Laboratories hold samples at a set temperature, and find melting and boiling points, in bench dry block heaters. Users who work with large tubes need an interchangeable heating block that takes six 25 mm round-bottom tubes. It stands on the heater's flat plate in an open bay, its top level with the rim, so there is no room for fingers at its sides. A temperature probe stands in the block and controls the heater.

Any tube must go in or come out without moving another. Spills must not reach the plate through the block. The cold block must lift out by hand, or with the heater's tool. This tool has two hooks that pass the bay wall, one at each long side; their place along the side differs between heaters. Users wash the block in water and mild detergent and wipe it with 70% ethanol.

It is a middle-priced accessory, sold at 500 a year. We are an instrument maker with machining, sheet-metal and assembly shops, and regular suppliers of castings, mouldings, stock metal, springs, electrical parts and surface finishes.

| Item | Target or limit |
|---|---|
| Outside, standard heat block | 95 × 76 × 51 mm, ±0.2 mm |
| Bay | 96 × 77 mm |
| Tubes | 24.5 to 25.5 mm outside, 150 mm long, 1.2 mm wall |
| Sample | 15 ml, wholly below the block's top |
| Space between upright, centred tubes | at least 4 mm |
| Lean of a tube | at most 4° |
| Probe | 3 to 3.2 mm stem, at least 25 mm immersed |
| Tool hooks | 10 mm wide, tips up to 2.5 mm thick, reaching in 0.8 mm, 2 to 8 mm below the top |
| Lifting load | 30 N over both hooks |
| Mass, empty | at most 0.7 kg |
| Difference between samples at 120 °C | at most 1 K |
| Temperature | work to 120 °C; survive 150 °C, the heater's cut-out |

**Design reasoning**

**1. What the bay and the tubes leave to decide**

The bay fixes the outside at 95 × 76 × 51 mm. Within it I must place six tubes and a probe, leave enough metal to carry heat upward, and give hand and tool something to hold.

The sample sets the well depth. The smallest tube has a 22.1 mm bore, so 15 ml stands about 43 mm high in it. With the glass below, the surface is 44 mm above the well's lowest point. I make the wells 48.4 mm deep, which leaves 2.6 mm of metal under each. The wells stay blind, so a spill cannot run through to the plate.

Mechanical loads are small. Six filled tubes at about 0.5 N each and the probe add roughly 3 N. The largest load is the 30 N lift.

**2. One solid block**

Six thin sleeves on a base plate would be lighter. With 1.5 mm walls around 26.2 mm bores, though, they would offer only about 780 mm² of metal to carry heat upward. A solid block cut by the same bores has about 3,970 mm², five times as much, and no joints for heat to cross.

The material is aluminium 6061-T6. The block's volume is about 226 cm³, so it weighs 226 × 2.70 = 610 g. Copper conducts better but would weigh 226 × 8.94 = 2.0 kg, far over the limit. Stainless steel would also be too heavy, and conducts about a tenth as well.

**3. Two straight rows of three**

Two staggered rows of three would spread the metal evenly, but they don't fit. Even at 30 mm pitch, with a half-pitch offset, six 26.2 mm wells span 2.5 × 30 + 26.2 = 101.2 mm, more than the block's length.

In straight rows, lean sets the pitch. The smallest tubes, even when seated, can each lean 3.3 mm at the rim. At 30 mm pitch, two leaning together would close their 5.5 mm gap and touch. I therefore set the columns 32 mm apart, which leaves a gap of 32 − 24.5 = 7.5 mm for 2 × 3.3 = 6.6 mm of lean. The webs between wells are then 5.8 mm thick and the end walls 2.4 mm, and the largest tubes stand 6.5 mm apart.

I set the rows 37 mm apart. A 32 mm pitch both ways would also fit, but the wider spacing leaves about 12 mm between tubes across the rows, which makes each easier to grip. It also leaves a 10.8 mm central web and 6.4 mm side walls, or 5.4 mm behind the lifting grooves.

**4. A well that is loose at the side and seats the tube below**

The bore is 26.2 mm. The largest tube has 0.7 mm of play in total, so it drops in under its own weight and lifts out freely. The price is an air gap, 0.6 mm a side for a 25 mm tube. Across the 33.9 mm straight part it passes about 0.030 × 0.00266 / 0.0006 = 0.13 W/K, so a sample lags behind the block.

The floor should therefore touch the glass well:

- A plain 118° drill point would leave 2.1 mm of air under the tip of a 25 mm tube, and a corner that holds dirt.
- A hemisphere of the bore's radius would touch the tube at one point and let it wander sideways.
- Half an ellipse, 14.5 mm deep, has a tip radius of 13.1² / 14.5 = 11.8 mm. That is below the smallest tube's 12.25 mm, so every permitted tube centres itself on a ring. For a 25 mm tube the ring is about 19 mm across, with 0.14 mm of air under the tip.

I choose the ellipse. It has no inside corner and blends into the bore. A 0.5 mm chamfer at each mouth guides the tube in.

**5. The probe among four wells**

The exact centre of the block looks natural for the probe. But a 4 mm hole there would leave only 3.4 mm of metal to each middle well, and would sit much nearer to those two than to the outer four. I move it 16 mm to the left, amid four wells. It then has 9.4 mm of metal to each and senses them equally.

The 4 mm bore clears a 3.2 mm stem by 0.4 mm a side. It is 35 mm deep to the drill's shoulder, which puts the tip level with the samples. The drill's cone may stay.

**6. Getting a flush block out**

By hand, the user puts a finger in each of the two empty middle wells and pinches the 10.8 mm web, over the centre of mass. The block weighs 6 N. At a friction of 0.3, two fingers need 6 / (2 × 0.3) = 10 N of squeeze.

For the tool, a groove runs the whole length of each long side, so the hooks catch anywhere along it, though away from the middle the block will tilt as it rises. It is 3 mm high for a 2.5 mm tip, 1 mm deep for a 0.8 mm reach, and starts 3 mm below the top. Its edges are only deburred: the 0.5 mm chamfer used elsewhere would take most of the hook's hold.

Each lip carries 15 N. Over one 10 mm hook, at a lever of 1 mm, the root stress is 15 × 1 / (10 × 3² / 6) = 1 MPa. Strength is no concern; the shallow hold is.

**7. A plain underside**

All the heat enters here, so there are no feet, recesses or marks. I ask for flatness within 0.05 mm. An air gap of that thickness over the whole face would cost about 2.4 K at a steady 10 W.

**8. Milling from bar, then anodising**

At 500 a year a casting die is hard to pay for, and the wells and outside faces would still need machining. Cast alloys also tend to conduct less well and anodise less evenly. Sawn extruded bar needs no tooling, though just under half of it remains in the block.

Milling asks for open, straight grooves, round floors that a ball cutter can reach, and one chamfer size. The well depth is under two bore diameters and the probe hole about nine, so both suit ordinary tools. Grey anodising protects the metal from washing and wear. Bleach and strong alkali must be kept off it. A printed hot-surface mark could wear off under ethanol, so the symbol is laser marked into the oxide. Its place is on the top amid the four right wells, where a triangle of 15 mm a side fits; it isn't in the model yet.

Nothing is bought in except bar, the finish and its laser mark.

**Making**

1. Saw a blank about 99 mm long from 80 × 60 mm bar.
2. First set-up: mill the underside and four sides, cut both grooves, and chamfer the edges within reach.
3. Second set-up, standing on the finished underside: face the top to 51 mm.
4. Drill the six wells at 24 mm, finish the bores, and shape the floors with a 12 mm ball cutter.
5. Drill the probe well in pecks; chamfer the top edges and mouths; deburr the grooves.
6. Wash, then anodise, racked so that the wells vent and drain. Laser mark the hot-surface symbol on the top.
7. Gauge the wells and outside; check the underside on a surface plate.

**Assembly at the bench**

1. Wipe the plate and underside.
2. Lower the block into the bay. It has no key and works either way round.
3. Insert probe and tubes, then switch on.

**Check against the brief**

- Outside: met, 95 × 76 × 51 mm nominal; the tolerance is gauged on each block.
- Bay: met. A block at 95.2 mm grows about 0.3 mm by 150 °C, to 95.5 mm in 96 mm.
- Tubes: met, 0.7 mm total play for the largest.
- Sample: met, its surface at most 44 mm up a 48.4 mm well.
- Space between tubes: met, 6.5 mm for the largest.
- Lean: met, 2.9° at worst, with the smallest tube pushed off its seat (1.7 mm play over 33.4 mm).
- Probe: met, 35 mm immersed.
- Tool hooks: the tips fit, 2.5 mm in a 3 mm groove that lies 3 to 6 mm below the top, but the hold isn't shown. If the 0.8 mm reach counts from the bay wall, a centred block leaves 0.8 − 0.5 = 0.3 mm, and one pushed across the bay leaves none at one side; it would then need centring. The buyer must say where the reach counts from, and how far from the middle the hooks stand. The hold on the 1 mm ledge, and the tilt when hooked away from the middle, are to be tested.
- Lifting load: met, about 1 MPa at the lip against a yield strength of about 275 MPa.
- Mass: met, 0.61 kg.
- Difference between samples: to be tested. Each 10 W rising the full height costs about 0.8 K from bottom to top, but all wells share that gradient.
- Temperature: the metal suits 150 °C; the oxide, dye and mark are to be tested for fine cracks and fading.
- Spills and hand lifting: met by the blind wells and the central web; the grip with damp fingers is to be tested.
- One tube moved without another: met; two of the smallest, seated and leaning together, still stand 0.9 mm apart. Off its seat a tube can lean further, so it must be drawn upright; it then clears a leaning neighbour by 7.5 − 3.3 − 0.85 = 3.35 mm.
- Cleaning: met, anodised aluminium bears water, mild detergent and 70% ethanol.
- Cost: not costed.

Two weak spots remain in the heating. The 32 mm pitch thins the end walls to 2.4 mm, so the difference between samples must be tested before release. The loose bores also slow the heating of samples, and can set them apart: the straight part passes about 0.09 W/K to a 24.5 mm tube but 0.23 W/K to a 25.5 mm one. By that path alone, each 0.1 W that both samples lose parts them by about 0.7 K. Closer bores would hardly help, as the two gaps would still differ by 0.5 mm. The loss must be worked out before release; if the difference passes 1 K, the buyer must accept that tubes heated together are matched in diameter.

design.py (build123d, millimetres) builds the pieces and their assembly, and ends with product, the parts list, where each made piece names the folder of its shop programs. Its other words: bodies: what moves as one, the first standing still; order: each copy with the way it comes from, and how far; carries: the load of its use; yearly: how many are made in a year; spec: the ratings, loads, sizes and flows of such a product.

FILE: design.py
from math import radians, tan

from build123d import *


# Body: standard heat block, for a bay 1 larger; its plain underside takes in the heat
LENGTH = 95
WIDTH = 76
HEIGHT = 51
CHAMFER = 0.5  # top, underside, upright corners and all mouths

# Wells for 25 mm round-bottom tubes
WELL_D = 26.2
WELL_DEPTH = 48.4
FLOOR_RISE = 14.5  # the floor is half an ellipse
BORE_DEPTH = WELL_DEPTH - FLOOR_RISE
COLUMNS, ROWS = 3, 2
COLUMN_PITCH, ROW_PITCH = 32, 37  # two small tubes can lean together without touching
WELLS = GridLocations(COLUMN_PITCH, ROW_PITCH, COLUMNS, ROWS).locations

# Well for a 3 to 3.2 mm temperature probe, amid the four left wells
PROBE_D = 4
PROBE_X = -COLUMN_PITCH / 2
PROBE_DEPTH = 35  # blind, level with the samples
DRILL_ANGLE = 118
PROBE_POINT = PROBE_D / 2 / tan(radians(DRILL_ANGLE / 2))  # the drill's cone

# Lifting grooves, under a lip along each long face; their edges are only deburred
LIP = 3
GROOVE_HEIGHT = 3
GROOVE_DEPTH = 1


def make_block():
    with BuildPart() as well:
        with BuildSketch(Plane.XZ):
            with Locations((0, HEIGHT - BORE_DEPTH)):
                Ellipse(WELL_D / 2, FLOOR_RISE)
                Rectangle(WELL_D, BORE_DEPTH, align=(Align.CENTER, Align.MIN))
            split(bisect_by=Plane.YZ)
        revolve(axis=Axis.Z)

    with BuildPart() as block:
        with BuildSketch():
            Rectangle(LENGTH, WIDTH)
        extrude(amount=HEIGHT)

        # Lifting grooves
        with BuildSketch(Plane.YZ):
            with Locations((0, HEIGHT - LIP - GROOVE_HEIGHT / 2)):
                with GridLocations(WIDTH - GROOVE_DEPTH, 0, 2, 1):
                    Rectangle(GROOVE_DEPTH, GROOVE_HEIGHT)
        extrude(amount=LENGTH / 2, both=True, mode=Mode.SUBTRACT)

        # Upright corners
        chamfer(block.edges().filter_by(Axis.Z), CHAMFER)

        # Tube wells
        with Locations(WELLS):
            add(well.part, mode=Mode.SUBTRACT)

        # Probe well
        with Locations((PROBE_X, 0, HEIGHT)):
            Hole(PROBE_D / 2, PROBE_DEPTH)
        with Locations((PROBE_X, 0, HEIGHT - PROBE_DEPTH - PROBE_POINT / 2)):
            Cone(0, PROBE_D / 2, PROBE_POINT, mode=Mode.SUBTRACT)

        # Edges of the underside and the top, and lead-ins at the mouths
        levels = block.faces().sort_by(Axis.Z)
        chamfer(levels[0].edges() + levels[-1].edges(), CHAMFER)
    return block.part


if __name__ == "__main__":
    block = make_block()
    assembly = Compound(children=[
        Location((0, 0, 0)) * block,  # Block-1
    ])

# Weights in N: nothing grips, so the hand feels only these
BLOCK_WEIGHT = 6
TUBE_WEIGHT = 0.5  # 25 x 150 glass tube with 15 ml of sample
PROBE_WEIGHT = 0.2
# Seated in its bay, the block leaves no room for fingers at its sides:
# they reach into the two empty middle wells and pinch the web, over the centre of mass
FINGER_REACH = 10
WEB_AT = [0, (WELL_D - ROW_PITCH) / 2, HEIGHT - FINGER_REACH]
# The heater's lifting tool hooks under both lips
HOOK_AT = [0, (GROOVE_DEPTH - WIDTH) / 2, HEIGHT - LIP]
WELL_AT = [0, -ROW_PITCH / 2, HEIGHT]
PROBE_AT = [PROBE_X, 0, HEIGHT]


def act(name, mate, at, travel, newtons, **hands):
    """A straight move up or down against weight alone."""
    return {"act": name, "mate": mate, "from": 0, "to": travel, "at": at, "by": ["weight"],
            "curve": [[0, newtons], [travel, newtons]], "source": "worked", **hands}


product = {
    "name": "Six-well heating block for 25 mm tubes",
    "yearly": 500,
    "pieces": {"Block": {"folder": "block", "material": "aluminium 6061-T6", "finish": "grey anodised aluminium"}},
    "bodies": {"block": ["Block-1"]},
    "order": [{"put": ["Block-1"]}],
    "carries": [{"on": ["Block-1"], "newtons": len(WELLS) * TUBE_WEIGHT + PROBE_WEIGHT}],
    "spec": {
        "size": [LENGTH, WIDTH, HEIGHT],
        "grams": 610,
        "mates": [["Block-1", "heat block"]],
        "wetted": [],
        "meets": ["water", "ethanol"],
        "range_c": [5, 150],  # works to 120; the heater cuts out at 150
        "loads": [{"on": "Block-1", "newtons": 30, "way": [0, 0, 1], "at": HOOK_AT}],
        "acts": [
            act("lower block into bay", "block bay", WEB_AT, HEIGHT, -BLOCK_WEIGHT, grip="Block-1"),
            act("tube into hole", "25 mm round-bottom tube", WELL_AT, WELL_DEPTH, -TUBE_WEIGHT, hold="Block-1"),
            act("probe into hole", "3 mm temperature probe", PROBE_AT, PROBE_DEPTH, -PROBE_WEIGHT, hold="Block-1"),
            act("probe from hole", "3 mm temperature probe", PROBE_AT, PROBE_DEPTH, PROBE_WEIGHT, hold="Block-1"),
            act("tube from hole", "25 mm round-bottom tube", WELL_AT, WELL_DEPTH, TUBE_WEIGHT, hold="Block-1"),
            act("lift", "block bay", WEB_AT, HEIGHT, BLOCK_WEIGHT, grip="Block-1"),
            act("lift with the tool", "heater's lifting tool", HOOK_AT, HEIGHT, BLOCK_WEIGHT),
        ],
    },
}
